I visited a builder of machine-tending cells that sells to small machine shops and packing lines. They want a floor-mounted six-axis industrial robot arm to load lathes and mills, about 300 a year. It is a mid-priced product: cost matters, but a stopped cell costs their customers more.

What they need:
- It carries 20 kg, gripper included, with the centre of gravity up to 90 mm ahead of the tool flange. Reach is 1,850 mm from the first axis to the wrist centre.
- It turns at least 140° to each side and makes a half turn in 2 s, loaded and stretched out.
- The wrist must get 600 mm inside a machine door that opens 250 mm, at any roll of the forearm.
- It returns to a taught point within 0.1 mm.
- It weighs no more than 260 kg. Sites have a shop crane with a single hook.
- Their pedestals have four M16 threads on a 280 mm square. Grippers fit ISO 9409-1-50-4-M6. They want eight 24 V lines and air for a 6 mm tube on the forearm.
- Supply is 220 V. The shops are dry but dusty, so IP50.
- In a power cut the loaded arm must not sink. After six months switched off it must still know where it stands.
- If the control fails at full speed, the three large axes must still be stopped, and no large part may be lost.

We are a robot builder with a general machine shop. At this volume we cannot pay for permanent moulds or dies, and two fitters with a hoist and hand tools put each robot together. The control cabinet is a separate job.

## Design

**What the load and the door ask**

Stretched level, the load hangs 1.90 m from the shoulder axis: 835 mm of upper arm, then √(1,055² + 140²) = 1,064 mm. That is 20 × 9.81 × 1.90 = 373 N m. The arm itself adds an estimated 600 N m. Braking at 1 g doubles the load on the flange to about 400 N. The door allows a radius of 125 mm round the forearm's axis for 600 mm behind the wrist centre, so the wrist's drives must be slim.

**One arm beside the middle plane**

Reach is 170 + 835 + √(840² + 140²) = 1,857 mm. A parallel link could keep the J3 drive down at the shoulder. That drive weighs 12.9 kg and costs J2 12.9 × 9.81 × 0.835 = 106 N m. J2 can afford this, so the link, its joints and its limits on folding are not worth having. A balancer loses for the same reason.

An upper arm with two cheeks would need a second, aligned bearing at each end. I use one hollow arm on the near side, bolted to the reducers' outputs, with the motors on the far side. The reducers' own bearings carry the tilt. The price is twist, so the arm is a closed box with 12 mm walls, 119 mm wide at its waist. Two ovals at its ends let a wrench reach the output screws.

In ductile iron with the same walls, a casting of about 15 kg would gain some 25 kg and add 25 × 9.81 × 0.42 = 103 N m. That uses up J2's reserve, so arm, elbow, neck, fork and wrist are A356. Base and turret are ductile iron, since their weight loads no lifting axis.

**Torque, axis by axis**

J1 to J3 have cycloidal reducers and J4 to J6 strain wave units, all bought.

- J1: a half turn at 122°/s takes 1.5 s and leaves ramps of 0.5 s each, or 4.1 rad/s². The load has 20 × 2.07² = 86 kg m². An estimated 75 kg of arm, even if it all sat at the wrist, has 75 × 1.86² = 259. Together they ask about 1,400 N m, before the motor's rotor; the peak is 2,400.
- J2: about 970 N m of 1,078 rated.
- J3: 209 N m of load and about 130 of forearm, of 390.
- J4: 196 × 0.215 = 42 N m of load, of 60.
- J5: the same 42 and about 2 of wrist, of 47.
- J6: 24 N m holds the load up to 120 mm off its axis.

The motors turn at 2,700 to 4,400 rpm at top speed and may run to 4,500. Their brakes hold 12 × 161 = 1,930 N m at J2, 7 × 121 = 850 at J3 and 1.5 × 80 = 120 at J5, about twice the need or more.

**Leads up into a turning turret**

A J1 motor on the axis would block the middle and force the harness round the outside through 310°. I set it 87 mm off the axis. An 18-tooth pinion drives a 69-tooth gear on a hollow 36.75 to 1 reducer, and the harness rises through a tube of 38 mm bore. The gears' 0.08 mm of backlash at 69 mm radius, through 36.75 to 1, moves the flange by 0.06 mm at full reach. The pair therefore belongs before the reducer.

**A wrist that passes the door**

A J5 motor on its own axis outside the cheek would end 67 + 114 = 181 mm from the middle, far over 125. It lies across the fork instead and drives J5 by a toothed belt under a cover. The fork is 190 mm over its covers. Its largest half diagonal, with the covers' 16 mm edges, is √(79² + 57²) + 16 = 113 mm.

J6 could be driven from the elbow through shafts and bevel gears. With a bevel of 30 mm radius at the output, 0.1 mm at 120 mm off the axis leaves 0.025 mm of backlash, which means shimming every wrist. A 200 W motor inside the wrist body avoids it. The J4 motor sits beside its axis on a belt, so the wrist's lines pass through the middle.

**Stopping when the control fails**

J1 to J3 meet polyurethane buffers. J1 stops at 90 + acos(45/140) = 161°, J2 and J3 5° beyond their ranges. J1's peak torque presses 2,400/0.14 = 17.1 kN on a 26 mm steel dog, 44 mm from its socket: 438 MPa, against about 750 at yield for 42CrMo4. J2's peak torque and the weight press 24 kN on a 24 mm dog at 32 mm: 569 MPa. A full-speed run bends the J1 or J2 dog, which is replaced, while the castings survive. That is an estimate until it is tried. J3's buffer is meant to take its run alone.

**How 300 a year are made**

Sand casting needs only patterns and core boxes, and it gives the hollow links their rooms. Seats are milled or turned afterwards, with 2.5 mm of stock and 1.5° of draft on most walls. Tubes, bushes and dogs are turned. Flat covers and plates are cut by laser. The J6 lead's spool and cap are printed in PA12.

**Wiring across five joints**

J2's and J3's reducers have their input gears in the middle, so a 28 mm conduit passes them outside in free loops. Its seven lines fill 48 % of the 23 mm bore. Four go on through the J4 tube. Across J5, a flat ribbon winds like a clock spring between spool and cap. Air and signals end on top of the fork.

A 2.6 Ah cell keeps the encoders' turn counts at 0.3 mA: 2,600/0.3 = 8,700 h. It is changed from outside.

**Assembly and service**

The turret gets its J1 reducer and dogs, then goes onto the base and is bolted from below. The J2 reducer, the two big motors, the upper arm and the elbow with its drives follow. Neck, J4 tube and fork come next, then the wrist body between the cheeks with its drives. The harness goes in before the covers. For lifting, an M16 eye bolt screws into the top of the elbow.

The J5 belt is reached under the near cover. The J4 belt surrounds the wrist's lines, which must be drawn back first. The J1 tube's screws are reached from below, so that work takes the robot off its pedestal. Nobody may reach under it while it hangs from the hook: it must first be bolted to a service stand that is open from below. That need is still missed: the stand's height, for a tube of 170 mm that comes out downward, and a footing that 230 kg cannot tip in any pose of the arm must be worked out before release. The model does not have this stand.

**Check against the note**

- Payload: not yet shown. J5, the tightest at about 44 of 47 N m, and J2 at 970 of 1,078 rest on estimated weights, which must be worked out part by part before release. At 150 mm ahead of the flange the load falls to 16 kg.
- Reach: met, 1,857 mm.
- Turn: met, 155° each way.
- Half turn in 2 s: to be tested; the torque has room.
- Door: met. The fork sweeps 227 mm, and the elbow's wide part begins 700 mm behind the wrist centre. The tool's plug must be an angled one, since a straight M12 plug and its bending lead would stand out past 125 mm.
- 0.1 mm: to be tested. The encoders sit on the motors and do not see the J1 gears' 0.06 mm of play, stretch in the belts or twist in the arm, whose box the ovals open at both ends. These must be added up first.
- Mass: met, about 230 kg of 260.
- Crane: met. The M16 eye bolt in the elbow is forged to DIN 580 and rated for 700 kg on a straight pull, three times the robot's 230 kg. With J2 at -9° and J3 at 9° the robot hangs within 2° of level. The bolt goes out with every robot, or a shop will hang 230 kg from whatever bolt fits.
- Work under the base: missed until the service stand's height and footing are worked out.
- Pedestal, tool flange, 220 V, air and eight lines: met, with four 18 mm holes on a 280 mm square, four M6 on a 50 mm circle, 220 V motors, a 6 mm union and an eight-pole socket. The customer's own leads must still cross J5 and J6.
- IP50: to be tested. Gaskets, O-rings and grommets are in place.
- Power cut: met by the brakes' ratings. Six months off: met with a fresh cell, which lasts about 360 days.
- Control failure: the dogs bear peak torque; full-speed runs are to be tested. J4 to J6 have no hard stops; what an overrun does to their leads and to the fork is still to be worked out.
- Cost: not costed; castings and bought parts must be priced at 300 a year.
- Stopped cells: not shown. The lives of belts, ribbon and reducers, and the time to change each, have yet to be calculated.
- Two fitters with hoist and hand tools: open. The turret is bolted from below, so assembly needs a stand too, and tools for the press fits must be chosen.

design.py (build123d, millimetres) builds the pieces and their assembly, and ends with product, the parts list, where each made piece names the folder of its shop programs. Its other words: bodies: what moves as one, the first standing still; joins: how the copies of a body hold; joints: a tree, each at 0 in the pose drawn; couples: gears, screws, belts and cables; cables: drawn only; order: each copy with the way it comes from, and how far; show: about six seconds of the product at work; stands: false if it is held, hung or bolted down; mounted: what a wall, door or bench holds; yearly: how many are made in a year; spec: the ratings, loads, sizes and flows of such a product; drives: what moves each axis; tools: tool points with their payload. Part 1 of 5:

FILE: design.py
"""Six-axis handling robot, 20 kg at 1,850 mm. The arm points along -x; the upper arm is on the near side, -y."""
import math
from functools import cache
from typing import NamedTuple

from build123d import *


# ---------------------------------------------------------------- axes
SHOULDER_AHEAD, SHOULDER_HIGH = 170, 420
ARM_LENGTH = 835  # J2 to J3
ELBOW_RISE = 140  # J3 to the J4 line
FOREARM_LENGTH = 840  # above J3 to the wrist centre
WRIST_LENGTH = 125  # wrist centre to the flange's face
SHOULDER = Vector(-SHOULDER_AHEAD, 0, SHOULDER_HIGH)
ELBOW = SHOULDER + Vector(0, 0, ARM_LENGTH)
WRIST = ELBOW + Vector(-FOREARM_LENGTH, 0, ELBOW_RISE)
RANGES = {"J1": (-155, 155), "J2": (-65, 140), "J3": (-110, 75), "J4": (-180, 180), "J5": (-115, 115), "J6": (-360, 360)}  # the controller's

# ---------------------------------------------------------------- shop standards
DRAFT = 1.5  # degrees, on sand castings
BLEND = 3  # least radius where a casting's bodies meet
STOCK = 2.5  # left on a casting's machined faces
LEAD = 0.8  # lead-in of seats and spigots
PLAY = 0.04  # a pilot's clearance, taken off the spigot
DOWEL_FLOAT = 0.5  # a reducer's pilot centres its link, and the dowel only clocks it: but for J5's it lies in a radial slot with this much room each way
RUN = 0.25  # gap between the parts of a unit that turn in each other
GASKET, GASKET_SHEET = 1, 1.2  # flat gaskets: as the screws squeeze them, and as cut
THIN, SHEET, PLATE = 1.52, 3.04, 4.76  # stock sheet
DRILL_POINT = 140
# metric screws: pitch, tap drill, clearance hole, head across, key across flats
METRIC = {3: (0.5, 2.5, 3.4, 5.5, 2.5), 4: (0.7, 3.3, 4.5, 7, 3), 5: (0.8, 4.2, 5.5, 8.5, 4), 6: (1, 5, 6.6, 10, 5),
          8: (1.25, 6.8, 9, 13, 6), 10: (1.5, 8.5, 11, 16, 8), 12: (1.75, 10.2, 13.5, 18, 10), 16: (2, 14, 17.5, 24, 14)}
WASHERS = {5: (5.3, 10, 1), 6: (6.4, 12, 1.6), 10: (10.5, 20, 2)}  # ISO 7089: bore, outside, thickness
HARD_WASHERS = {10: (10.5, 18, 1.6), 12: (13, 20, 2)}  # ISO 7092, 300 HV: keep the output screws' heads out of the aluminium
COPPER_RING = (10.2, 14, 1)  # DIN 7603, under a drain plug
FLOAT = 0.5  # axial play of a steadying bearing; its reducer's own bearings locate the shaft
BUTTON_HEADS = {3: (5.7, 1.65, 2), 4: (7.6, 2.2, 2.5), 5: (9.5, 2.75, 3), 10: (17.5, 5.5, 6)}  # ISO 7380: across, high, key
KEYS = {22: (6, 3.5, 2.8, 25), 19: (6, 3.5, 2.8, 20), 14: (5, 3, 2.3, 12)}  # DIN 6885 by shaft: width, depth in shaft and hub, length
CORD, CORD_GROOVE = 2, (2.8, 1.55)  # O-ring cord; its face groove, wide and deep
UP, DOWN = (Align.CENTER, Align.CENTER, Align.MIN), (Align.CENTER, Align.CENTER, Align.MAX)


def above(z, x=0, y=0):
    return Plane((x, y, z), (1, 0, 0), (0, 0, 1))


def below(z, x=0, y=0):
    return Plane((x, y, z), (1, 0, 0), (0, 0, -1))


def near(y, x=0, z=0):
    return Plane((x, y, z), (1, 0, 0), (0, -1, 0))


def far(y, x=0, z=0):
    return Plane((x, y, z), (1, 0, 0), (0, 1, 0))


def ahead(x, y=0, z=0):
    return Plane((x, y, z), (0, -1, 0), (-1, 0, 0))


def behind(x, y=0, z=0):
    return Plane((x, y, z), (0, 1, 0), (1, 0, 0))


def polar(r, degrees):
    return r * math.cos(math.radians(degrees)), r * math.sin(math.radians(degrees))


def circle_of(across, count, start=0):
    return [polar(across / 2, start + 360 * k / count) for k in range(count)]


def corners(x, y, middle=(0, 0)):
    return [(middle[0] + i * x, middle[1] + j * y) for i, j in ((1, 1), (-1, 1), (-1, -1), (1, -1))]


def both_sides(half):
    """A half outline (x, y) and its mirror image across the x axis."""
    return [*half, *((x, -y) for x, y in reversed(half) if y)]


class Holes(NamedTuple):
    """A pattern of holes that go into a face. kind: drilled, blind, tapped (blind), tapped through, reamed, seat (H7, with a lead-in) or sunk (flat floor)."""
    face: Plane
    spots: list
    d: float
    depth: float
    kind: str = "drilled"
    fine: float = 0  # the pitch of a fine thread

    @property
    def pitch(self):
        return self.fine or METRIC[self.d][0]

    @property
    def drill(self):
        if self.kind.startswith("tapped"):
            return self.d - self.fine if self.fine else METRIC[self.d][1]
        return self.d - (0.2 if self.d < 13 else 0.5) * (self.kind == "reamed")

    @property
    def drilled(self):
        """Depth of the drill's full diameter."""
        return self.depth + (2 * self.pitch if self.kind == "tapped" else self.kind == "reamed")

    def places(self, lift=0):
        return [self.face.location * Pos(x, y, lift) for x, y in self.spots]

    def section(self):
        r, core, point = self.d / 2, self.drill / 2, self.drill / 2 / math.tan(math.radians(DRILL_POINT / 2))
        mouth = [(0, 0), (r + LEAD, 0), (r, -LEAD)] if self.kind == "seat" else [(0, 0), (r, 0)]
        blind = [(core, -self.depth), (core, -self.drilled), (0, -self.drilled - point)]
        floor = blind if self.kind in ("tapped", "reamed") else blind[2:] if self.kind == "blind" else [(0, -self.depth)]
        return mouth + [(r, -self.depth)] + floor

    def threads(self):
        return [{"male": False, "d": self.d, "pitch": self.pitch, "from": list(a.position), "to": list(b.position)}
                for a, b in zip(self.places(), self.places(-self.depth))]


def clearance(face, spots, m, depth):
    return Holes(face, spots, METRIC[m][2], depth)


def seat(face, d, depth):
    return Holes(face, [(0, 0)], d, depth, "seat")


def sunk(face, d, depth, spots=((0, 0),)):
    return Holes(face, list(spots), d, depth, "sunk")


def ring_seat(face, bore, spots=((0, 0),)):
    """A recess round a grease way, for an O-ring of that bore."""
    return sunk(face, bore + 2 * CORD, CORD_GROOVE[1], spots)


def outline(points, plane=Plane.XY, radius=0):
    """A polygon on a plane, its corners rounded."""
    face = Face(Wire.make_polygon(points))
    face = face if face.normal_at().Z > 0 else -face
    return plane * (face.fillet_2d(radius, face.vertices()) if radius else face)


def half_section(points, plane=Plane.XY):
    """Points (radius, height) beside the plane's normal, to be revolved."""
    return plane * outline(points, Plane.XZ)


def axis_of(plane):
    return Axis(plane.origin, plane.z_dir)


def turned(points, plane=Plane.XY):
    return Solid.revolve(half_section(points, plane), 360, axis_of(plane))


def cutters(*patterns):
    """The solids that these hole patterns take away."""
    return [tool.moved(place) for holes in patterns for tool in [turned(holes.section())] for place in holes.places()]


def dowel_slot(dowel):
    """As wide as the dowel, and longer toward the axis and away from it."""
    spot = Vector(dowel.spots[0])
    with BuildSketch(dowel.face) as slot:
        SlotCenterPoint(spot, spot + spot.normalized() * DOWEL_FLOAT, dowel.d)
    return slot.sketch


def groove(bore, z, way):
    """A face groove for an O-ring of that bore; way: +1 if the face looks up."""
    wide, deep = CORD_GROOVE
    r = (bore + CORD - wide) / 2
    return turned([(r, z), (r + wide, z), (r + wide, z - way * deep), (r, z - way * deep)])


# ---------------------------------------------------------------- servo motors, each with brake and absolute encoder
# They may run to 4,500 rpm; the axes' top speeds ask 2,700 to 4,400. Without power the brakes hold 1,930 N m at J2, 850 at J3 and 120 at J5:
# twice or more what the stretched arm asks with 20 kg at its flange.
POWER_SOCKET, LEAD_SOCKET, HYBRID_SOCKET = (18, 10, 1), (12, 8, 1), (17, 10, 1)  # thread, its length and pitch
FLAT_SOCKET = (22, 11, 8, 10)  # in the J6 motor's cap: across and along the motor, high, its mouth deep
FLAT_PLUG, FLAT_LATCH = (19, 8, 15), (1, 4, 0.6, 7.5)  # across, along, high; the latch on each end: thick, wide, its barb out and up to


class Servo(NamedTuple):
    name: str
    frame: float
    pilot: float
    circle: float
    screw: int
    flange: float
    stator: float  # lengths from the flange's face: to the end of the stator, of the brake, of the encoder
    brake: float
    length: float
    shaft: int
    shaft_length: float
    grams: int
    socket: tuple = None  # the threaded one on the encoder's cap; without it the cap has a flat socket
    end_screw: int = 0  # the thread in its shaft's end

    @property
    def bolts(self):
        return circle_of(self.circle, 4, 45)

    @property
    def big(self):
        """Big motors have a power socket of their own; the small ones take one hybrid lead."""
        return self.frame > 60

    @property
    def sealed(self):
        """A motor whose gear runs in grease has an oil seal and an O-ring."""
        return bool(self.end_screw)

    @property
    def pulley_off(self):
        """From the flange to a pulley on the shaft's end."""
        return self.shaft_length - PULLEY_WIDE - 1

    @property
    def cap(self):
        return round(0.66 * self.frame)

    @property
    def power_socket(self):
        return behind(self.frame / 2, 0, self.stator + 20)

    @property
    def lead_socket(self):
        return behind(self.cap / 2, 0, self.length - 12.5 if self.socket else self.brake + 6)

    @property
    def key_seat(self):
        return key_seat(self.shaft, KEYS[self.shaft][3] / 2 + 1.5 - self.shaft_length)


def key_seat(shaft, z):
    """The floor of a shaft's keyway, on its +x side."""
    return Plane((shaft / 2 - KEYS[shaft][1], 0, z), (0, 0, 1), (1, 0, 0))


END_SCREW, END_SCREW_LENGTH, END_SCREW_IN = 6, 50, 12  # holds a gear on its motor's shaft
WAVE_SCREW, WAVE_FLOOR = (5, 12), 3  # holds J6's wave generator, by its floor, against the shaft's end
ENCODER = "23 bit absolute encoder that reports the winding's thermal protector"
J1_MOTOR = Servo(f"AC servo motor 130 frame, 1.8 kW 220 V, 8.6 N m at 2000 rpm, oil seal, 24 V brake 12 N m, {ENCODER}",
                 130, 110, 145, 8, 12, 118, 172, 220, 22, 35, 9500, LEAD_SOCKET, END_SCREW)
J2_MOTOR = Servo(f"AC servo motor 130 frame, 2.7 kW 220 V, 8.6 N m at 3000 rpm, oil seal, 24 V brake 12 N m, {ENCODER}",
                 130, 110, 145, 8, 12, 118, 157, 195, 22, 35, 9300, LEAD_SOCKET, END_SCREW)
J3_MOTOR = Servo(f"AC servo motor 80 frame, 1 kW 220 V, 3.8 N m, oil seal, 24 V brake 7 N m, {ENCODER}",
                 80, 70, 90, 5, 8, 92, 126, 152, 19, 30, 3600, LEAD_SOCKET, END_SCREW)
J4_MOTOR = Servo(f"AC servo motor 60 frame, 400 W 220 V, 1.27 N m, 24 V brake 1.5 N m, {ENCODER}",
                 60, 50, 70, 5, 7, 62, 90, 114, 14, 30, 1600, HYBRID_SOCKET)
J5_MOTOR = J4_MOTOR._replace(name=J4_MOTOR.name + ", short shaft", shaft_length=20)
J6_MOTOR = Servo(f"AC servo motor 60 frame, 200 W 220 V, 0.64 N m, oil seal, 24 V brake 0.8 N m, {ENCODER}, flat 12-pole socket",
                 60, 50, 70, 5, 7, 45, 70, 97, 14, 30, 1200, None, WAVE_SCREW[0])
SMALL_SHAFT = J4_MOTOR.shaft
MOTOR_SPIGOT = 3
GEAR_OFF_FLANGE = 6  # from a motor's flange to its gear's sleeve


# ---------------------------------------------------------------- reducers; the flange seats on z = 0, the output looks up
class Reducer(NamedTuple):
    name: str
    ratio: float
    flange: tuple  # diameter, thickness
    bolts: tuple  # circle, count, screw, first angle
    pilot: tuple  # diameter and length of the case below the flange
    nose: tuple  # diameter and height of the case above the seat
    output: tuple  # diameter and height of the output's face
    carrier: tuple  # the output inside the case: across, from, to
    taps: tuple  # spots, screw, depth of the output's threads
    dowel: tuple  # spot, diameter
    bore: float  # room for the input
    grams: tuple  # case, output, input

    @property
    def spots(self):
        return circle_of(self.bolts[0], self.bolts[1], self.bolts[3])


def in_threes(across, apart):
    """Three screws on each of a cycloidal carrier's three posts."""
    return [polar(across / 2, post + k * apart) for post in (90, 210, 330) for k in (-1, 0, 1)]


J1_GEAR = Reducer("cycloidal reducer, hollow, size 100C, 36.75 to 1, 980 N m", 36.75, (248, 22), (228, 16, 10, 11.25), (199, 10), (199, 22), (199, 58), (170, -9, 23),
                  (in_threes(142, 22), 12, 22), (polar(71, 30), 10), 67, (4700, 12200, 1240))
J2_GEAR = Reducer("cycloidal reducer, size 110E, 161 to 1, 1078 N m", 161, (244, 22), (226, 12, 12, 0), (190, 21), (196, 74), (160, 81), (160, -20, 75),
                  (in_threes(132, 18) + circle_of(88, 3, 90), 12, 25), (polar(66, 30), 10), 38, (7600, 9500, 310))
J3_GEAR = Reducer("cycloidal reducer, size 40E, 121 to 1, 412 N m", 121, (190, 18), (175, 16, 8, 0), (160, 20), (160, 50), (120, 57), (120, -19, 51),
                  (in_threes(92, 24), 10, 20), (polar(46, 30), 8), 33, (4300, 4800, 200))
J4_GEAR = Reducer("strain wave reducer, sealed, size 32 with hollow input shaft, 50 to 1, 76 N m", 50, (147, 11), (132, 12, 5, 15), (115, 32), (115, 20),
                  (97, 25), (88, -28, 12),
                  (circle_of(72, 12), 5, 11), (polar(42, 15), 4), 45, (2200, 1600, 540))
J5_GEAR = Reducer("strain wave reducer, sealed, flat unit 25 with input shaft, 80 to 1, 47 N m", 80, (99, 5), (91, 12, 4, 15), (82, 20), (82, 5), (68, -24), (68, -12, -2),
                  (circle_of(46, 8, 22.5), 6, 12), (polar(28, 0), 4), 15, (530, 510, 120))  # mounted through the cheek, its output looks down
J6_GEAR = Reducer("strain wave reducer, unit 20, 50 to 1, 25 N m", 50, (99, 5), (91, 12, 4, 15), (70, 24), (83, 6), (80, 11), (58, -21, 2),
                  (circle_of(72, 8, 22.5), 4, 8), (polar(36, 0), 3), 25, (340, 650, 85))
DOWEL_LENGTH = {3: 8, 4: 12, 5: 16, 8: 20, 10: 24, 16: 32}
# Grease is pumped through J1 to J3; the wrist's three units are greased for life. The ways through the outputs, inlet and drain (J1 is filled from above)
GREASE_WAYS = {J1_GEAR.name: (polar(78, 270),), J2_GEAR.name: (polar(50, 10), polar(62, 270)), J3_GEAR.name: (polar(28, 30), polar(46, 150))}
GREASE_WAY = 6
INNER_RINGS, WAY_RINGS = (70, 42, 36), (7, 11)  # O-rings that keep grease from the output screws, by bore: round the middle of J1 to J3, round inlet and drain
J1_INPUT = (100, 11, 20, 60, 80)  # its flange: across, from and to above the case's seat; spigot; screw circle
J4_INPUT = (44, 36, 54, 39.5, 45)  # hollow shaft: outside, bore; its flange across, its end behind the seat, screw circle

# ---------------------------------------------------------------- end stops, and holes for finding zero
BUFFER = (25, 20, 6, 10)  # J1's, of polyurethane, on a stud: across, long, thread, its length
ARM_BUFFER = (30, 30, 8, 12)  # J2's and J3's, for 150 J at 25 kN
OVERRUN = 5  # degrees from the end of J2's and J3's range to the buffer
# J2's peak torque and the arm's weight press 24 kN on a buffer, and the steel dog that it meets springs back from 34 kN. A run into it at full speed
# and reach brings 730 J with the rotor: the brake takes 175 J more than the weight adds, the buffer 150 J, and the dog bends by 13 degrees at 58 kN,
# which its socket and the arm's rib bear. Dog and buffer are then replaced.
# J3's peak torque and the forearm's weight press 11 kN, and a run at full speed brings 101 J. The buffer takes both; lugs and rib bear its 25 kN.
STOP_RIB = (172, 144, 12, 25, 6)  # on the upper arm: its root and foot from the middle plane; slopes of its back and toes; its radii
STOP_LUG = (22, 28, 30, 5)  # on the elbow: its tip along and across the buffers' path, slope of its back, radius at its root
ZERO_PINS = (6, 4)  # J1 to J3, and the wrist: at zero a pin passes two reamed holes, or at J4 and J6 a two-pin gauge enters them


class ArmStop(NamedTuple):
    """A rib on the upper arm, with a buffer on each end, that runs between two dogs or lugs of the next link. Angles are as seen from the near side."""
    radius: float  # of the buffers' faces
    plane: float  # of the buffers, from the middle plane
    toward: float  # where the rib lies
    spread: tuple  # from there to the buffers' faces, clockwise and against it
    span: tuple  # the rib's two sides, from the joint
    turns: tuple  # the arm's range against that link

    @property
    def tip(self):
        return self.plane - ARM_BUFFER[0] / 2 - 1

    def face(self, way, turn=0):
        """A buffer's face, about the joint."""
        angle = self.toward + way * self.spread[way > 0] + turn
        (x, z), (u, w) = polar(self.radius, angle), polar(way, angle + 90)
        return Plane((x, -self.plane, z), (0, 1, 0), (u, 0, w))

    def end(self, way):
        """The face that a buffer stands on."""
        return self.face(way).offset(-ARM_BUFFER[1])

    @property
    def met(self):
        """Where the two buffers meet the next link."""
        return [self.face(way, turn + way * OVERRUN) for way, turn in zip((-1, 1), self.turns)]


# J2's rib passes 7 above its case screws' heads, and J3's runs outside its flange and screws, 5 clear of them.
# J3's front buffer stands out beside the arm, so that it meets its lug before the forearm meets the turret
ARM_STOPS = (ArmStop(144, 120, 90, (30, 39), (116, 155), RANGES["J2"]),
             ArmStop(116, 108, 270, (34, 26), (100, 132), (-RANGES["J3"][1], -RANGES["J3"][0])))
ZERO_SPOTS = (12, 133), (12, -108)  # from J2 and J3: the pin goes from the far side through a boss on the drum into the rib
ZERO_BOSS, ZERO_WAY, ZERO_GUIDE = 22, 9, 28  # across; the way through it, and the length that is reamed


def zero_holes(centre, spot, to_near, to_far):
    x, z = centre[0] + spot[0], centre[1] + spot[1]
    return (Holes(near(-to_near, x, z), [(0, 0)], ZERO_PINS[0], ZERO_GUIDE + 2, "reamed"),
            Holes(far(to_far, x, z), [(0, 0)], ZERO_WAY, to_near + to_far - ZERO_GUIDE, "blind"))


# ---------------------------------------------------------------- base
FOOT, FOOT_CORNER, FOOT_HIGH = 180, 44, 20  # half the floor plate, its cut corners
FOOT_PAD, FOOT_RELIEF = 100, 3  # the pads begin this far from the middle
BASE_HIGH = 144
COLUMN = [(123, BASE_HIGH), (126, 92), (138, 53), (164, FOOT_HIGH)]  # radius and height: straight, then an arc
BASE_WALL = 24
BASE_BLENDS = (8, 6)  # radii: of the gussets and of the box into the column
GUSSET_PLAN = [(110, 60), (221, 31)]  # along a diagonal: distance, half width
GUSSET_SIDE = [(100, FOOT_RELIEF), (100, 79), (203, 42), (221, FOOT_HIGH), (221, FOOT_RELIEF)]
ANCHOR_SQUARE, ANCHOR_POCKET = 280, 52
BOX_PLAN = [(80, 62), (148, 62), (173, 87), (240, 87)]
BOX_BACK, BOX_HIGH = BOX_PLAN[-1][0], 128
BOX_FLOOR, BOX_CEILING, BOX_WALL = 14, 108, 11
BOX_MIDDLE, BOX_OPENING = 64, (134, 82)
BASE_PAD = (60, 22, 122, 130)  # accessory pad: long, high, its height, its face from the axis
J1_SEAT = 180  # the turret's lower face
J1_FLOOR = J1_SEAT - J1_GEAR.output[1]
J1_UNDERSIDE = J1_FLOOR - 18
J1_TUBE = (45, 38, 268)  # outside, bore, height of its top
J1_TUBE_FOOT = (76, 6, 52, 64)  # flange across and thick, pilot, screw circle
# J1's dog meets a buffer 161 degrees to either side. The buffer takes 70 J and the drive's peak torque; a run into it at full speed and reach (390 J)
# bends the dog by 8 degrees at 53 kN, which block, dowel and screws bear. The dog is then replaced.
STOP_RADIUS, STOP_HIGH = 140, 42  # of dog and buffers; the buffers' axis above the box
STOP_BLOCK = (130, 210, 40, 28)  # from, to, wide, height of its step
STOP_POST, STOP_HORN = (180, 44), (152, 24, 56)  # from, high; to, wide, high
STOP_SCREWS, STOP_DOWEL_AT = (195, 166), 143  # through post and step
EARTH_SPOT = (214, -36)
PANEL = (162, 114)
SOCKET, SOCKET_BOLTS, SOCKET_CUTOUT = (93, 43, 24), (83, 32), (65, 35)  # heavy-duty housing, size 10 B
SOCKET_LEVER = (10, 75, 2)  # the one locking lever, on the side that faces away from the other socket: its reach, span and thickness
SOCKET_SPOTS, AIR_SPOT = [(48, 0), (-10, 0)], (-58, 31)  # power and signal, both upright
UNION = (14, 1, 17, 6)  # push-in bulkhead union: thread, pitch, across flats, tube
BOARD, BOARD_SPOT, BOARD_HOLES = (36, 38, 1.6), (-46, 3), [(-13.5, 14.5), (13.5, -14.5)]
BOARD_CORNER, BOARD_HOLE, BOARD_PLUGS = 3, 3.2, [(12, 3), (-12, -3)]  # JST XH: two ways from the cell, three to the encoders
CELL, CELL_SPOT = (14.3, 50.3), (-55, -28)  # IEC size AA; it is changed from outside, under power
CELL_HOLDER, CELL_CAP = (24, 7, 20, 1.5, 18.5, 52), (22, 9, 17, 1, 5)  # head across and high, thread, pitch; the holder's body across and long, the cap's thread long
CELL_CONTACT = (8, 1)  # a sprung plate in the holder's floor and one in the cap: across, and high as pressed
STANDOFF = (10, 4, 5.5, 6)  # M3: high, stud, across flats, depth of its thread
BASE_COVER, BASE_COVER_SEAT = 310, 7  # closes the column from below: across, and the height of its seat

ANCHORS = Holes(above(FOOT_HIGH), corners(ANCHOR_SQUARE / 2, ANCHOR_SQUARE / 2), 18, FOOT_HIGH)  # for M16
ANCHOR_SEATS = sunk(ANCHORS.face, 36, 2, ANCHORS.spots)
BASE_COVER_RECESS = sunk(below(FOOT_RELIEF), BASE_COVER + 2, BASE_COVER_SEAT - FOOT_RELIEF)
BASE_COVER_TAPS = Holes(below(BASE_COVER_SEAT), circle_of(BASE_COVER - 14, 6, 30), 4, 8.5, "tapped")
FLOOR_DOWELS = Holes(below(0), [(160, 112), (160, -112)], 12, 10, "reamed")
J1_WELL = seat(above(BASE_HIGH), J1_GEAR.output[0], BASE_HIGH - J1_FLOOR)
J1_UNDERFACE = sunk(below(J1_UNDERSIDE - STOCK), 170, STOCK)
J1_TUBE_SEAT = seat(below(J1_UNDERSIDE), J1_TUBE_FOOT[2], J1_FLOOR - J1_UNDERSIDE)
J1_TUBE_TAPS = Holes(below(J1_UNDERSIDE), circle_of(J1_TUBE_FOOT[3], 4, 45), 5, 8, "tapped")
J1_RING_SEAT = ring_seat(above(J1_FLOOR), INNER_RINGS[0])
BASE_CLIP_ANGLE = 150
BASE_CLIP_TAP = Holes(below(J1_UNDERSIDE), [polar(50, BASE_CLIP_ANGLE)], 6, 10, "tapped")
EARTH_LEAD_TAP = Holes(below(J1_UNDERSIDE), [polar(55, 30)], 5, 10, "tapped")
J1_OUTPUT_BOLTS = clearance(below(J1_UNDERSIDE), J1_GEAR.taps[0], J1_GEAR.taps[1], J1_FLOOR - J1_UNDERSIDE)
J1_DOWEL = sunk(above(J1_FLOOR), J1_GEAR.dowel[1], 13, [(J1_GEAR.dowel[0][0], -J1_GEAR.dowel[0][1])])
STOP_TAPS = Holes(above(BOX_HIGH), [(x, 0) for x in STOP_SCREWS], 16, BOX_HIGH - BOX_CEILING, "tapped through")
STOP_DOWEL = Holes(above(BOX_HIGH), [(STOP_DOWEL_AT, 0)], 16, 14, "reamed")
BASE_ZERO = Holes(above(BOX_HIGH), [(135, 45)], ZERO_PINS[0], 12, "reamed")
J1_DRAIN_Y, J1_DRAIN_Z = -GREASE_WAYS[J1_GEAR.name][0][1], (J1_FLOOR + J1_UNDERSIDE) / 2  # from under the reducer out to the far side
J1_DRAIN_RING_SEAT = ring_seat(above(J1_FLOOR), WAY_RINGS[0], [(0, J1_DRAIN_Y)])
J1_DRAIN_TAP = Holes(far(COLUMN[1][0], 0, J1_DRAIN_Z), [(0, 0)], 10, 13, "tapped", 1)
J1_DRAIN_WAYS = (Holes(above(J1_FLOOR), J1_DRAIN_RING_SEAT.spots, GREASE_WAY, J1_FLOOR - J1_DRAIN_Z + 1, "blind"),
                 Holes(J1_DRAIN_TAP.face, [(0, 0)], GREASE_WAY - 1, COLUMN[1][0] - J1_DRAIN_Y, "blind"))
EARTH_TAP = Holes(above(BOX_HIGH), [EARTH_SPOT], 10, BOX_HIGH - BOX_CEILING, "tapped through")
BASE_PAD_TAPS = Holes(near(-BASE_PAD[3], 0, BASE_PAD[2]), [(-20, 0), (20, 0)], 6, 10, "tapped")
PANEL_TAPS = Holes(behind(BOX_BACK, 0, BOX_MIDDLE), corners(74, 50) + [(19, 50), (19, -50)], 5, 10, "tapped")

# ---------------------------------------------------------------- turret
DISC, DISC_LOW, DISC_RIM = 306, 214, 229
DECK = 277  # motor pad and conduit boss
DECK_CAST = [(-DISC / 2 - 10, DECK + 1.5), (0, DECK + 4.5), (DISC / 2 + 10, DECK + 1.5)]  # y and height as cast, with draft
DECK_SEATS = (19, -58)  # y where the milled seats of motor and clip begin
TURRET_SIDE = [(0, J1_SEAT), (J1_GEAR.flange[0] / 2, J1_SEAT), (J1_GEAR.flange[0] / 2, DISC_LOW), (DISC / 2, DISC_LOW), (DISC / 2, DISC_RIM - 4),
               (DISC / 2 - 5, DISC_RIM), (127, 237), (104, 269), (0, DECK + 2)]
TURRET_BLENDS = (20, 12, 4)  # radii: of the cone's two bends, of the leg and of the deck into the cone
HOUSING, HOUSING_NEAR, HOUSING_FAR = 267, 88, 8  # the shoulder's drum: across, and its two faces
LEG_FOOT = [(-104, 220), (-50, 220)]  # where the leg under the drum meets the disc
WEB = [(-110, 220), (146, 220), (146, 300), (112, 350), (-80, 490), (-110, 490)]
WEB_NEAR = 30
ARCH = (-36, 36, 356)  # the harness's window in the web: from, to, top
LEG_POCKET = (-98, 292, 44, 36, 25, -58)  # cored from the far side: x, z, long, wide, its slant, y of its floor
CONDUIT_BOSS = (15, -95, 72)  # x, y, across
CONDUIT = 28
CLIP_BAND, CLIP_LINER, CLIP_WIDE = 1, 1.8, 15  # P-clips
CLIP_GRIP = 2 * CLIP_BAND + 0.2


class Clip(NamedTuple):
    bundle: float
    screw: float  # lies this far beside the bundle

    @property
    def high(self):
        return self.bundle / 2 + CLIP_LINER + CLIP_BAND


CONDUIT_CLIP = Clip(CONDUIT, 24)
LOOP_CLIP, LEAD_CLIP = Clip(26, 24), Clip(15, 18)  # for the whole harness in the base, and for a few leads
BUNDLE, BUNDLE_LEADS = [(0, 0), *circle_of(15.5, 6)], (6.5, 5, 6.5, 6, 6.5, 5, 6.5)  # the seven lines fill 48 % of the conduit's 23 bore: places, diameters
WEB_CLIPS = (76, 322)  # hold the J1 and J2 motors' leads behind the web: to either side, high
MODULE, PINION_TEETH, WHEEL_TEETH, BACKLASH = 2, 18, 69, 0.04  # the backlash comes off each gear
J1_MOTOR_OFF = MODULE * (PINION_TEETH + WHEEL_TEETH) / 2
WHEEL_LOW, WHEEL_FACE = 200, 18
THIN_BEARING = (60, 78, 10)  # steadies the centre gear, and the wrist's far side
J1_BEARING_LOW = 240
LIP_SEAL = (J1_TUBE[0], 62, 8)
J1_SEAL_LOW = J1_BEARING_LOW + THIN_BEARING[2] + 2
GEAR_ROOM = [(0, 150), (97, 150), (97, 222), (80, 252), (54, 252), (50, 238), (0, 238)]  # cored
J2_SEAT, J2_MOTOR_SEAT, J2_WALL = -63, -15, 23  # y of the reducer's and the motor's flange; the wall between them
DOG, DOG_GROOVE, DOG_SCREW = (26, 54, 44), (9, 1), (8, 12)  # across, standing out, in its socket; for the set screw, wide and deep; the screw
SHOULDER_DOG, SHOULDER_BOSS = (24, 47, 56), 52  # J2's two dogs, as above; across the boss round the rear one
SHOULDER_DOG_SCREWS = ((0, 26), (238, 24))  # where each one's set screw enters: its angle as seen from the near side, and how far from the dog's axis
DOG_BOSS = (166, 110, 28, 262)  # from the axis to its front and back, half its width, its top
J1_BUSH = (48, 276, 42, 283, 34, 258)  # turns with the leads: its seat across and up to, its way across, its top, its bore, its skirt down to
J1_GROMMET = (38, 10, 44, 2)  # shuts the bush round the leads: its seat across and deep, its head across and high
J1_BUNDLE_AT, J1_LEADS = (0, -6), [((6, 10), 10), ((13.5, 3.5), 5), ((-6, 10), 10), ((-13.5, 3.5), 5)]  # in it: the conduit's lines; the J1 and J2 motors'
RUBBER_PRESS = 0.4  # a grommet is so much larger than its seat

J1_PILOT = seat(below(J1_SEAT), J1_GEAR.pilot[0], J1_GEAR.pilot[1] + 2)
J1_CASE_TAPS = Holes(below(J1_SEAT), J1_GEAR.spots, J1_GEAR.bolts[2], 21, "tapped")
J1_BEARING_SEAT = seat(below(GEAR_ROOM[-1][1]), THIN_BEARING[1] - 0.03, J1_BEARING_LOW + THIN_BEARING[2] - GEAR_ROOM[-1][1])  # a press fit, M7
J1_BEARING_RELIEF = sunk(below(J1_BEARING_LOW + THIN_BEARING[2]), 71, 1)
J1_SEAL_SEAT = seat(below(J1_SEAL_LOW - 1), LIP_SEAL[1], LIP_SEAL[2] + 1)
J1_BUSH_SEAT = sunk(below(J1_SEAL_LOW + LIP_SEAL[2]), J1_BUSH[0], J1_BUSH[1] - J1_SEAL_LOW - LIP_SEAL[2])
J1_TUBE_WAY = sunk(below(J1_BUSH[1]), J1_BUSH[2], 8)
J1_MOTOR_FACE = above(DECK, 0, J1_MOTOR_OFF)
J1_MOTOR_PILOT = seat(J1_MOTOR_FACE, J1_MOTOR.pilot, 5)
J1_MOTOR_TAPS = Holes(J1_MOTOR_FACE, J1_MOTOR.bolts, J1_MOTOR.screw, 16, "tapped")
J2_RECESS = sunk(near(-HOUSING_NEAR, -SHOULDER_AHEAD, SHOULDER_HIGH), J2_GEAR.flange[0] + 4, HOUSING_NEAR + J2_SEAT)
J2_FACE = near(J2_SEAT, -SHOULDER_AHEAD, SHOULDER_HIGH)
J2_PILOT = seat(J2_FACE, J2_GEAR.pilot[0], J2_GEAR.pilot[1] + 2)
J2_CASE_TAPS = Holes(J2_FACE, J2_GEAR.spots, J2_GEAR.bolts[2], 26, "tapped")
J2_MOTOR_WELL = sunk(far(HOUSING_FAR, -SHOULDER_AHEAD, SHOULDER_HIGH), 176, HOUSING_FAR - J2_MOTOR_SEAT)
J2_MOTOR_FACE = far(J2_MOTOR_SEAT, -SHOULDER_AHEAD, SHOULDER_HIGH)
J2_MOTOR_PILOT = seat(J2_MOTOR_FACE, J2_MOTOR.pilot, J2_WALL)
J2_MOTOR_TAPS = Holes(J2_MOTOR_FACE, J2_MOTOR.bolts, J2_MOTOR.screw, 15, "tapped")
TURRET_CLIP_TAP = Holes(above(DECK), [(CONDUIT_BOSS[0] - CONDUIT_CLIP.screw, CONDUIT_BOSS[1])], 6, 11, "tapped")
WEB_CLIP_TAPS = [Holes(far(y, x, WEB_CLIPS[1] + LEAD_CLIP.screw), [(0, 0)], 6, 11, "tapped") for x, y in ((WEB_CLIPS[0], HOUSING_FAR - 1), (-WEB_CLIPS[0], HOUSING_FAR))]
J1_NIPPLE_TAP = Holes(above(DECK), [(42, -80)], 6, 8, "tapped")
J1_GREASE_WAY = Holes(above(DECK), J1_NIPPLE_TAP.spots, J1_NIPPLE_TAP.drill, 48)
DOG_SOCKET = sunk(below(DISC_LOW, -STOP_RADIUS), DOG[0], DOG[2])  # bored H7
DOG_TAP = Holes(ahead(-DOG_BOSS[0], 0, DISC_LOW + DOG[2] / 2), [(0, 0)], DOG_SCREW[0], DOG_BOSS[0] - STOP_RADIUS - DOG[0] / 2 + 1, "tapped through")
SHOULDER_DOG_SPOTS = [(p.X, p.Z) for face in ARM_STOPS[0].met for p in [face.offset(SHOULDER_DOG[0] / 2).origin]]
SHOULDER_SOCKETS = sunk(J2_RECESS.face, SHOULDER_DOG[0], SHOULDER_DOG[2], SHOULDER_DOG_SPOTS)  # bored H7
SHOULDER_DOG_TAPS = [Holes(Plane(place * Rot(Z=angle) * behind(wall, 0, -SHOULDER_DOG[2] / 2).location), [(0, 0)], DOG_SCREW[0],
                           wall - SHOULDER_DOG[0] / 2 + DOG_GROOVE[1], "tapped through")
                     for place, (angle, wall) in zip(SHOULDER_SOCKETS.places(), SHOULDER_DOG_SCREWS)]
TURRET_ZEROS = (Holes(below(DISC_LOW), [(x, -y) for x, y in BASE_ZERO.spots], ZERO_PINS[0], 19, "reamed"),
                *zero_holes((-SHOULDER_AHEAD, SHOULDER_HIGH), ZERO_SPOTS[0], HOUSING_NEAR, HOUSING_FAR))

# ---------------------------------------------------------------- upper arm; its origin lies on J2
ARM_ENDS = (105, 79)  # radii at shoulder and elbow
ARM_FLANK = 2700  # radius of the waisted flanks
ARM_BOW, ARM_CROWN = 1330, 600  # radii of the outer face, along and across
ARM_OUT, ARM_IN = 299, 158  # outer and inner face from the middle plane
ARM_EDGE, ARM_WALL = (14, 10), 12  # radii of the outer and inner edges
HUB_FACE, HUB_FLOOR = 140, 168
OVALS = [((0, 86), (90, 60)), ((ARM_LENGTH, 67), (ARM_LENGTH - 77, 47))]  # height and radius of each one's two ends
ARM_PADS, ARM_PAD = ((287, 191), (283, 667)), (70, 22)  # each one's face from the middle plane and its height; long, high
CLIP_X, CLIP_AT = -12, (45, ARM_LENGTH - 25)  # the clips in the two ovals
BRACKET_BOSS = 176  # from the middle plane
BRACKET = (30, 48, 87)  # wide; from the clip to its bend and to its foot's end
BRACKET_SLOPE = (30, 64, 12)  # aims the conduit out of the oval: degrees; from the bend to the clip's screw, and on to its end
BRACKET_BOLTS = (64, 79)

HUB_FACES = [far(-HUB_FACE), far(-HUB_FACE, 0, ARM_LENGTH)]
HUB_FLOORS = [near(-HUB_FLOOR), near(-HUB_FLOOR, 0, ARM_LENGTH)]
HUB_RECESS = J2_GEAR.output[1] - J2_SEAT - HUB_FACE
HUB_WALL = HUB_FLOOR - HUB_FACE - HUB_RECESS
HUB_SEATS = [seat(face, gear.output[0], HUB_RECESS) for face, gear in zip(HUB_FACES, (J2_GEAR, J3_GEAR))]
HUB_SPOTFACES = [sunk(face.offset(STOCK), 2 * oval[0][1] - 12, STOCK) for face, oval in zip(HUB_FLOORS, OVALS)]
HUB_BOLTS = [clearance(face, gear.taps[0], gear.taps[1], HUB_WALL) for face, gear in zip(HUB_FLOORS, (J2_GEAR, J3_GEAR))]
HUB_DOWELS = [sunk(face.offset(-HUB_RECESS), gear.dowel[1], DOWEL_LENGTH[gear.dowel[1]] / 2 + 1, [(gear.dowel[0][0], -gear.dowel[0][1])])
              for face, gear in zip(HUB_FACES, (J2_GEAR, J3_GEAR))]
HUB_NIPPLES = [Holes(face, GREASE_WAYS[gear.name][:1], 6, HUB_WALL, "tapped through") for face, gear in zip(HUB_FLOORS, (J2_GEAR, J3_GEAR))]
HUB_DRAINS = [Holes(face, GREASE_WAYS[gear.name][1:], 10, HUB_WALL, "tapped through", 1) for face, gear in zip(HUB_FLOORS, (J2_GEAR, J3_GEAR))]
HUB_RING_SEATS = [[ring_seat(face.offset(-HUB_RECESS), bore, [(x, -y)]) for bore, (x, y) in zip((middle, *WAY_RINGS), ((0, 0), *GREASE_WAYS[gear.name]))]
                  for face, gear, middle in zip(HUB_FACES, (J2_GEAR, J3_GEAR), INNER_RINGS[1:])]
ARM_PAD_TAPS = [Holes(near(-face, 0, z), [(-25, 0), (25, 0)], 6, 7, "tapped") for face, z in ARM_PADS]
BRACKET_TAPS = Holes(near(-BRACKET_BOSS), [(CLIP_X, z + way * s) for z, way in zip(CLIP_AT, (1, -1)) for s in BRACKET_BOLTS], 5, 11, "tapped")
AT_HUBS = [Pos(), Pos(Z=ARM_LENGTH)]
BUFFER_TAPS = [Holes(Plane(hub * stop.end(way).location), [(0, 0)], ARM_BUFFER[2], ARM_BUFFER[3] + 0.5, "tapped")
               for hub, stop in zip(AT_HUBS, ARM_STOPS) for way in (-1, 1)]
ARM_ZEROS = [Holes(far(-stop.tip, x, z + hub.position.Z), [(0, 0)], ZERO_PINS[0], 12, "reamed") for hub, stop, (x, z) in zip(AT_HUBS, ARM_STOPS, ZERO_SPOTS)]

# ---------------------------------------------------------------- elbow; its origin lies on J3
ELBOW_FRONT, ELBOW_LOW, ELBOW_TOP, ELBOW_SIDE = -140, 47, 248, 84
ELBOW_BACK = [(-22, ELBOW_TOP), (78, 163), (114, ELBOW_LOW)]  # an arc
ELBOW_ROUND, ELBOW_EDGE, ELBOW_WALL = 42, 7, 8  # radii of its back and front edges
DRUM, DRUM_FAR, DRUM_BLEND = 198, 14, 24  # round the J3 reducer; the radius that leads it into the housing's underside
SNOUT, SNOUT_BLEND = [(ELBOW_FRONT + 11, 83.5), (-211, 78)], 7  # x and radius; the radius at its root
ELBOW_PAD = (-112, -36, 44, 3)  # on top: from, to, wide, high
EYE_BOLT = (16, 27, 36)  # DIN 580, in that pad: thread, its length, its seat. With J2 at -9 and J3 at 9 the robot hangs from it within 2 degrees of level
LUG_PADS, LUG_PAD_FACE = [(-102, 72, 34, 28), (48, 104, 46, 32)], 64  # behind the stop's lugs and the spare threads: x, z, half long and high; from the middle plane
ELBOW_BLOCK = (-17, 107, 26, 10, 92)  # above the J3 reducer: x, z, long, high, its face from the middle plane
J3_SEAT = -HUB_FACE - HUB_RECESS + J3_GEAR.output[1]
J3_MOTOR_SEAT, J3_WALL = -46, 16
J4_SEAT = -191
INLET, INLET_FLANGE = (-42, 165), (68, 5, 38, 22, 58)  # the conduit's flange: x, z; across, thick, collar across and high, screw circle
HATCH = [(-126.5, 60.5), (84, 60.5), (72, 108), (38, 162), (-6, 196), (-126.5, 196)]  # the opening on the far side
HATCH_FACE = ELBOW_SIDE + 2
HATCH_BOLTS = [(-132, 100), (-132, 180), (-70, 201.5), (-3, 200), (62.5, 133.5), (85.5, 72), (30, 55), (-90, 55)]
BELT_PITCH, BELT_WIDE = 5, 9  # HTD 5M
PULLEY_FACE, PULLEY_RIM = 10, 1.25
PULLEY_WIDE = PULLEY_FACE + 2 * PULLEY_RIM
J4_TEETH, J5_TEETH = (39, 30, 61), (24, 24, 85)  # driven pulley, motor's pulley, belt
J4_MOTOR_X, J4_MOTOR_ANGLE = -88, -45  # its flange; where it lies round the J4 line
BELT_TRAVEL = (8, 2)  # of a motor in its slots from where the belt is taut: in, out
LEDGE = (46, 58, 140, 186)  # carries the J4 motor's bracket: y from, to; z from, to
LEDGE_SEAT = (-125, -106)  # x from, to
J4_CLIP = (-80, 20)  # holds the wrist's lines on the J4 line, where its twist begins: x, and its post across
GLAND_SPOT, GLAND = (44, 92), (32, 36, 24, 6)  # split, for the J3 motor's two leads; its hole passes their plugs: thread, across flats, high, its leads off centre


def pitch_radius(teeth):
    return teeth * BELT_PITCH / (2 * math.pi)


def belt_span(driven, driver, belt):
    """Distance between the axes of two pulleys under a taut belt."""
    r1, r2, span = pitch_radius(driven), pitch_radius(driver), belt * BELT_PITCH / 3
    for _ in range(20):
        lean = math.asin((r1 - r2) / span)
        span = (belt * BELT_PITCH - r1 * (math.pi + 2 * lean) - r2 * (math.pi - 2 * lean)) / (2 * math.cos(lean))
    return span


J4_MOTOR_Y, J4_MOTOR_DROP = polar(belt_span(*J4_TEETH), J4_MOTOR_ANGLE)
J4_MOTOR_FACE = behind(J4_MOTOR_X, J4_MOTOR_Y, ELBOW_RISE + J4_MOTOR_DROP)
J3_FACE = near(J3_SEAT)
J3_PILOT = seat(J3_FACE, J3_GEAR.pilot[0], J3_GEAR.pilot[1] + 2)
J3_CASE_TAPS = Holes(J3_FACE, J3_GEAR.spots, J3_GEAR.bolts[2], 20, "tapped")
J3_MOTOR_WELL = sunk(far(J3_MOTOR_SEAT + STOCK), 106, STOCK)
J3_MOTOR_FACE = far(J3_MOTOR_SEAT)
J3_MOTOR_PILOT = seat(J3_MOTOR_FACE, J3_MOTOR.pilot, J3_WALL)
J3_MOTOR_TAPS = Holes(J3_MOTOR_FACE, J3_MOTOR.bolts, J3_MOTOR.screw, 9.5, "tapped")
J4_RECESS = sunk(ahead(SNOUT[1][0], 0, ELBOW_RISE), J4_GEAR.flange[0] + 1, J4_SEAT - SNOUT[1][0])
J4_FACE = ahead(J4_SEAT, 0, ELBOW_RISE)
J4_PILOT = seat(J4_FACE, J4_GEAR.pilot[0], 24)
J4_CASE_TAPS = Holes(J4_FACE, J4_GEAR.spots, J4_GEAR.bolts[2], 16, "tapped")
INLET_FACE = near(J3_SEAT, *INLET)
INLET_BORE = seat(INLET_FACE, 36, 16)
INLET_TAPS = Holes(INLET_FACE, circle_of(INLET_FLANGE[4], 6, 30), 4, 9, "tapped")
HATCH_TAPS = Holes(far(HATCH_FACE), [(x, -z) for x, z in HATCH_BOLTS], 4, 8, "tapped")
LEDGE_TAPS = Holes(far(LEDGE[1]), [(-116, -z) for z in (150, 174)], 6, LEDGE[1] - LEDGE[0], "tapped through")
J4_CLIP_TAP = Holes(far(-LEAD_CLIP.high, J4_CLIP[0], ELBOW_RISE + LEAD_CLIP.screw), [(0, 0)], 6, 11, "tapped")
ELBOW_PAD_FACE = above(ELBOW_TOP + ELBOW_PAD[3], (ELBOW_PAD[0] + ELBOW_PAD[1]) / 2)
EYE_SEAT = sunk(ELBOW_PAD_FACE, EYE_BOLT[2], 1.5)
EYE_TAP = Holes(ELBOW_PAD_FACE.offset(-EYE_SEAT.depth), [(0, 0)], EYE_BOLT[0], EYE_BOLT[1] + 1, "tapped")
EYE_BOSS = (34, 40)  # across, deep from the pad
ELBOW_PAD_TAPS = Holes(ELBOW_PAD_FACE, [(-30, 0), (30, 0)], 6, 6, "tapped")
ELBOW_SIDE_TAPS = Holes(near(-ELBOW_SIDE), [(8, ELBOW_BLOCK[1]), (22, ELBOW_BLOCK[1])], 4, 8, "tapped")
ELBOW_ZEROS = (*zero_holes((0, 0), ZERO_SPOTS[1], ELBOW_SIDE, 1),
               Holes(above(ELBOW_RISE + SNOUT[0][1], J4_SEAT + 10), [(0, 0)], ZERO_PINS[1], 9, "reamed"))

# ---------------------------------------------------------------- neck; z runs forward from its rear face
NECK_REAR, NECK_LENGTH = SNOUT[1][0] - 1, 185
NECK_BAND = 20  # its rear end is turned true with the reducer's seat, and is gripped while the fork's seat is bored

NECK_LINE = [(78, NECK_BAND), (71, 58), (67, 100), (69.5, 140), (76, NECK_LENGTH)]  # radius and z: two arcs
NECK_WALL, NECK_FLOOR, NECK_FLANGE = 7, 16, 18
NECK_RECESS = NECK_REAR - J4_SEAT + J4_GEAR.output[1]
NECK_BORES = (60, 84)  # rear, front
FORK_BOLTS = circle_of(97, 8, 22.5)
FORK_DOWEL = polar(58, 90)
J4_TUBE = (34, 30, 126, 82, 4)  # outside, bore, length, flange across and thick
J4_BUSH = (31, 7, 28, 35, 4, 3)  # in each of its mouths: its seat across and long, its bore, its collar across and high, its mouth's radius
NECK_SEATS = seat(below(0), J4_GEAR.output[0], NECK_RECESS), seat(below(NECK_RECESS), NECK_BORES[0], NECK_FLOOR), seat(above(NECK_LENGTH), NECK_BORES[1], NECK_FLANGE)
NECK_SPOTFACE = sunk(above(NECK_FLOOR + STOCK), J4_TUBE[3] + 4, STOCK)
NECK_BOLTS = clearance(below(NECK_RECESS), [(x, -y) for x, y in J4_GEAR.taps[0]], J4_GEAR.taps[1], NECK_FLOOR - NECK_RECESS)
NECK_DOWEL = sunk(below(NECK_RECESS), J4_GEAR.dowel[1], 7, [(J4_GEAR.dowel[0][0], -J4_GEAR.dowel[0][1])])
NECK_TAPS = Holes(above(NECK_LENGTH), FORK_BOLTS, 6, 13, "tapped")
NECK_FRONT_DOWEL = Holes(above(NECK_LENGTH), [FORK_DOWEL], 5, 8, "reamed")
NECK_ZERO = Holes(far(NECK_LINE[0][0], 0, 8), [(0, 0)], ZERO_PINS[1], 7, "reamed")

# ---------------------------------------------------------------- fork and its covers; the origin is the wrist centre, +x runs back
FORK_LENGTH = FOREARM_LENGTH + NECK_REAR - NECK_LENGTH
FORK_HIGH, FORK_ROOT, FORK_SWELL = 62, 74, (280, 340)  # half heights, and where one grows into the other
FORK_RING, FORK_CONE = 18, (345, 118)  # length of the round root; x and radius of the cone that leads into it
FORK_SEAT_END = FORK_LENGTH - FORK_RING - 0.5  # of the covers' seats
FORK_SIDE, FORK_GAP = 67, 54  # the cheeks' outer and inner faces
FORK_WALL, FORK_END = 7, 14
CROTCH, CROTCH_OPENING = 94, (101, 28)  # its face; the opening's square and corner radius
FORK_SPIGOT, FORK_PLAY, FORK_BORE = 5, 0.1, 70  # the spigot is milled, and has more play than a turned one
COVER_DEEP, COVER_WALL, COVER_EDGE = 27, 4, 16  # its floor stands 4 off the J5 shafts' ends
COVER_M4 = [(-56, 0), *((x, way * z) for x, z in ((0, 56), (122, 56), (283, 57), (368, 62)) for way in (1, -1))]
COVER_M5 = [(x, z) for x in (42, 94) for z in (50, -50)]
COVER_GRIP = 16  # under the screws' heads
OUTLET = (292, 80, 56, 68)  # plate on top: its middle, long, wide, height of its seat
J5_MOTOR_X = belt_span(*J5_TEETH)
MOTOR_WINDOW = (J5_MOTOR_X - 3, 74, 66)  # middle, long, high
FAR_WINDOWS = (184, 142, 66), (328, 96, 76)  # for the wrist's plugs; for its clip, and a ratchet on the root's screws
FORK_CLIP = 355  # on the near wall: J4's twist ends here
COUPLER, COUPLER_TAB = (20, 30, 8), (6, 18, 4)  # flying socket on the J6 motor's lead: across, long, its boot; its tab: under and beside its axis, thick
COUPLER_SPOT = (156, -21)  # x of its thread, and z
MOTOR_PLATE, MOTOR_PLATE_BOLTS = (84, 94), (20, 40)
TRUNNION = (92, 4, 70, 52, 80)  # flange across and thick, pilot, bore, screw circle

J5_FACE = near(-FORK_SIDE)
J5_PILOT = seat(J5_FACE, J5_GEAR.pilot[0], FORK_SIDE - FORK_GAP)
J5_CASE_TAPS = Holes(J5_FACE, J5_GEAR.spots, J5_GEAR.bolts[2], FORK_SIDE - FORK_GAP, "tapped through")
TRUNNION_SEAT = seat(far(FORK_SIDE), TRUNNION[2], FORK_SIDE - FORK_GAP)
TRUNNION_TAPS = Holes(far(FORK_SIDE), circle_of(TRUNNION[4], 6, 30), 4, FORK_SIDE - FORK_GAP, "tapped through")
COVER_TAPS = [Holes(face, spots, m, 9.5, "tapped") for face in (near(-FORK_SIDE), far(FORK_SIDE)) for spots, m in ((COVER_M4, 4), (COVER_M5, 5))]
MOTOR_PLATE_TAPS = Holes(near(-FORK_SIDE, J5_MOTOR_X), corners(*MOTOR_PLATE_BOLTS), 5, FORK_SIDE - FORK_GAP, "tapped through")
FORK_CLIP_TAP = Holes(near(-FORK_SIDE, FORK_CLIP, -LEAD_CLIP.screw), [(0, 0)], 6, FORK_SIDE - FORK_GAP, "tapped through")
COUPLER_TAP = Holes(far(FORK_SIDE, COUPLER_SPOT[0] - COUPLER[1] / 2, COUPLER_SPOT[1] - COUPLER_TAB[1]), [(0, 0)], 4, 9.5, "tapped")
SPOOL_CAP_TAPS = Holes(far(FORK_SIDE), both_sides([(54, 13)]), 4, 9.5, "tapped")
FORK_ZERO = Holes(far(FORK_SIDE), [(50, 0)], ZERO_PINS[1], FORK_SIDE - FORK_GAP + 0.5, "reamed")
ZERO_PLUG = (5, 5)  # a set screw shuts that hole, which leads from under the far cover into the open; the pin passes its thread
ZERO_PLUG_TAP = Holes(FORK_ZERO.face, FORK_ZERO.spots, ZERO_PLUG[0], ZERO_PLUG[1] + 1.5, "tapped")
FORK_SPOTFACE = sunk(ahead(FORK_LENGTH - FORK_END - STOCK), 110, STOCK)
FORK_WAY = sunk(behind(FORK_LENGTH + FORK_SPIGOT), FORK_BORE, FORK_SPIGOT + FORK_END + 4)
FORK_HOLES = clearance(behind(FORK_LENGTH), FORK_BOLTS, 6, FORK_END)
FORK_DOWEL_HOLE = Holes(behind(FORK_LENGTH), [FORK_DOWEL], 5, 9, "reamed")
CROTCH_TAPS = Holes(ahead(CROTCH), corners(46, 53), 4, 9, "tapped")
OUTLET_FACE = above(OUTLET[3], OUTLET[0])
OUTLET_SEAT = corners(OUTLET[1] / 2 + 3, OUTLET[2] / 2 + 3), 10  # milled; its corners' radius
OUTLET_TAPS = Holes(OUTLET_FACE, corners(OUTLET[1] / 2 - 6, OUTLET[2] / 2 - 6), 4, 7.5, "tapped")
OUTLET_WAYS = sunk(OUTLET_FACE, 26, 16, [(-13, 0), (17, 0)])

# ---------------------------------------------------------------- wrist body and flange
BARREL, BARREL_SIDE = 114, FORK_GAP - 2
NOSE, NOSE_END = 101, 96
WRIST_ROOM = (66, 40, 94)  # square way for the J6 motor, how far it runs back, the barrel's room across
J5_OUTPUT = -FORK_SIDE - J5_GEAR.output[1]  # y of the output's face
J6_MOUNT = (82, 5, 59)  # the motor's cup: outside, its flange, the motor's face from the wrist centre
J6_SEAT = NOSE_END + J6_MOUNT[1]
TOOL_FLANGE, TOOL_RECESS = 88, 3
TOOL_COLLAR = (83, 1.5)  # round the recess, inside the ring of screw heads: across, high
ISO_9409 = (50, 63, 31.5, 6, 6)  # ISO 9409-1-50-4-M6: circle, spigot, recess, its depth, the spigot's height
FLANGE_LOW = J6_SEAT + J6_GEAR.output[1] - TOOL_RECESS

J5_CLEARANCE = sunk(near(-BARREL_SIDE), J5_GEAR.pilot[0] + 3, BARREL_SIDE + J5_OUTPUT - 3)
J5_OUTPUT_SEAT = seat(near(J5_OUTPUT - 3), J5_GEAR.output[0], 3)
J5_HEAD_SEATS = sunk(far(-WRIST_ROOM[0] / 2), 11, 4, J5_GEAR.taps[0])
J5_OUTPUT_BOLTS = clearance(J5_HEAD_SEATS.face.offset(-J5_HEAD_SEATS.depth), J5_GEAR.taps[0], J5_GEAR.taps[1], -J5_OUTPUT - WRIST_ROOM[0] / 2 - J5_HEAD_SEATS.depth)
J5_BEARING_SEAT = seat(far(BARREL_SIDE), THIN_BEARING[1], THIN_BEARING[2] + 1)
J5_BEARING_WAY = sunk(far(BARREL_SIDE - J5_BEARING_SEAT.depth), 71, 2.5)
J5_GUIDE_SEAT = sunk(J5_BEARING_WAY.face.offset(-J5_BEARING_WAY.depth), 58, 6.5)  # bored H7
J5_GUIDE = (59.6, 1.5, 48)  # its lip across and high, its bore
J5_GUIDE_PRESS = 0.09  # this fit turns the lead spool; the guide is aluminium like its seat, so it holds hot and cold
J5_DOWEL = Holes(near(J5_OUTPUT), [J5_GEAR.dowel[0]], J5_GEAR.dowel[1], 7, "reamed")
WRIST_ZEROS = (Holes(far(BARREL_SIDE), FORK_ZERO.spots, ZERO_PINS[1], 8, "reamed"),
               Holes(above(NOSE / 2, 8 - NOSE_END), [(0, 0)], ZERO_PINS[1], 4, "reamed"))
J6_MOUNT_SEAT = seat(ahead(-NOSE_END), J6_MOUNT[0], NOSE_END - J6_MOUNT[2] + 10)
J6_CASE_TAPS = Holes(ahead(-NOSE_END), J6_GEAR.spots, J6_GEAR.bolts[2], 11.5, "tapped")

# ---------------------------------------------------------------- the J6 motor's lead, its spool and cap; z runs along J5 to the far side
# The lead is a flat ribbon of three high-flex strands with a plug at each end. It lies like a clock spring between a spool, which turns with the wrist, and a cap
# on the fork. It is 545 long there, bends to no less than 8 diameters, and is wound tight only 150 degrees to either side.
STRAND, STRANDS = 3, 3
PRINT_WALL, PRINT_PLAY = 2, 0.5
SPOOL_BORE, SPOOL_DRUM, SPOOL_KEY = 42, 45, (6, 1.5)  # the key wide and high
SPOOL_FLOOR, CAP_BORE, CAP_ROOF = 76, 89, 86  # the ribbon lies between floor and roof
CAP_EAR, CAP_SPOUT = (12, 8), 28  # wide and thick; length of the way out
TAIL_GROMMET = (44, 50, 60)  # in the spool: across, from, to
RISER = (13, (-1.5, 3, 7.5), 10)  # the strands come up through it at this x and these y, and bend over with this radius
ENTRY_RADIUS = 11  # round a post in the drum and onto the drum; that part does not flex
COIL_TURNS, COIL_EXIT = 3, 65  # it runs clockwise, and leaves the cap at this angle in its third turn
COIL_RADII = (SPOOL_DRUM + STRAND) / 2, (CAP_BORE - STRAND) / 2
ENTRY_ANGLE = -math.degrees(math.acos((RISER[0] - ENTRY_RADIUS) / (COIL_RADII[0] - ENTRY_RADIUS)))
ENTRY_POST = polar(COIL_RADII[0] - ENTRY_RADIUS, ENTRY_ANGLE)


# ================================================================ the castings' outer bodies and cored rooms
def at_level(shape, axis, level):
    """The edges that lie wholly at that coordinate."""
    k = [Axis.X, Axis.Y, Axis.Z].index(axis)
    return [e for e in shape.edges() if all(abs(tuple(e @ t)[k] - level) < 0.01 for t in (0, 0.3, 0.7, 1))]


def tapered(face, way, angle=DRAFT, edge=0):
    """A face drawn out by the vector way, its walls leaning in by the angle, its far edge rounded."""
    way = Vector(way)
    body = Solid.extrude(face, way)
    walls = [f for f in body.faces() if abs(f.normal_at().dot(way.normalized())) < 0.5]
    body = body.draft(walls, Plane(face.center(), z_dir=way), angle)
    return body.fillet(edge, body.faces().sort_by(Axis((0, 0, 0), way))[-1].edges()) if edge else body


def drafted(face, to_near, to_far, angle=DRAFT, edges=(0, 0)):
    """A face on the middle plane, drawn out to both sides with draft."""
    return tapered(face, (0, -to_near, 0), angle, edges[0]) + tapered(face, (0, to_far, 0), angle, edges[1])


def blended(body, other, radius, above_z=-math.inf):
    """Two bodies fused, with a fillet along their seam."""
    fused = body + other
    return fused.solid().fillet(radius, [e for e in new_edges(body, other, combined=fused) if e.center().Z > above_z])


def two_rounds(a, b, plane):
    """Two circles (height, radius) on the plane's y axis and the tangents between them."""
    (z1, r1), (z2, r2) = sorted((a, b))
    lean = math.degrees(math.asin((r1 - r2) / (z2 - z1)))
    (x1, h1), (x2, h2) = polar(r1, lean), polar(r2, lean)
    with BuildSketch(plane) as oval:
        with BuildLine():
            Line((x1, z1 + h1), (x2, z2 + h2))
            ThreePointArc((x2, z2 + h2), (0, z2 + r2), (-x2, z2 + h2))
            Line((-x2, z2 + h2), (-x1, z1 + h1))
            ThreePointArc((-x1, z1 + h1), (0, z1 - r1), (x1, z1 + h1))
        make_face()
    return oval.sketch
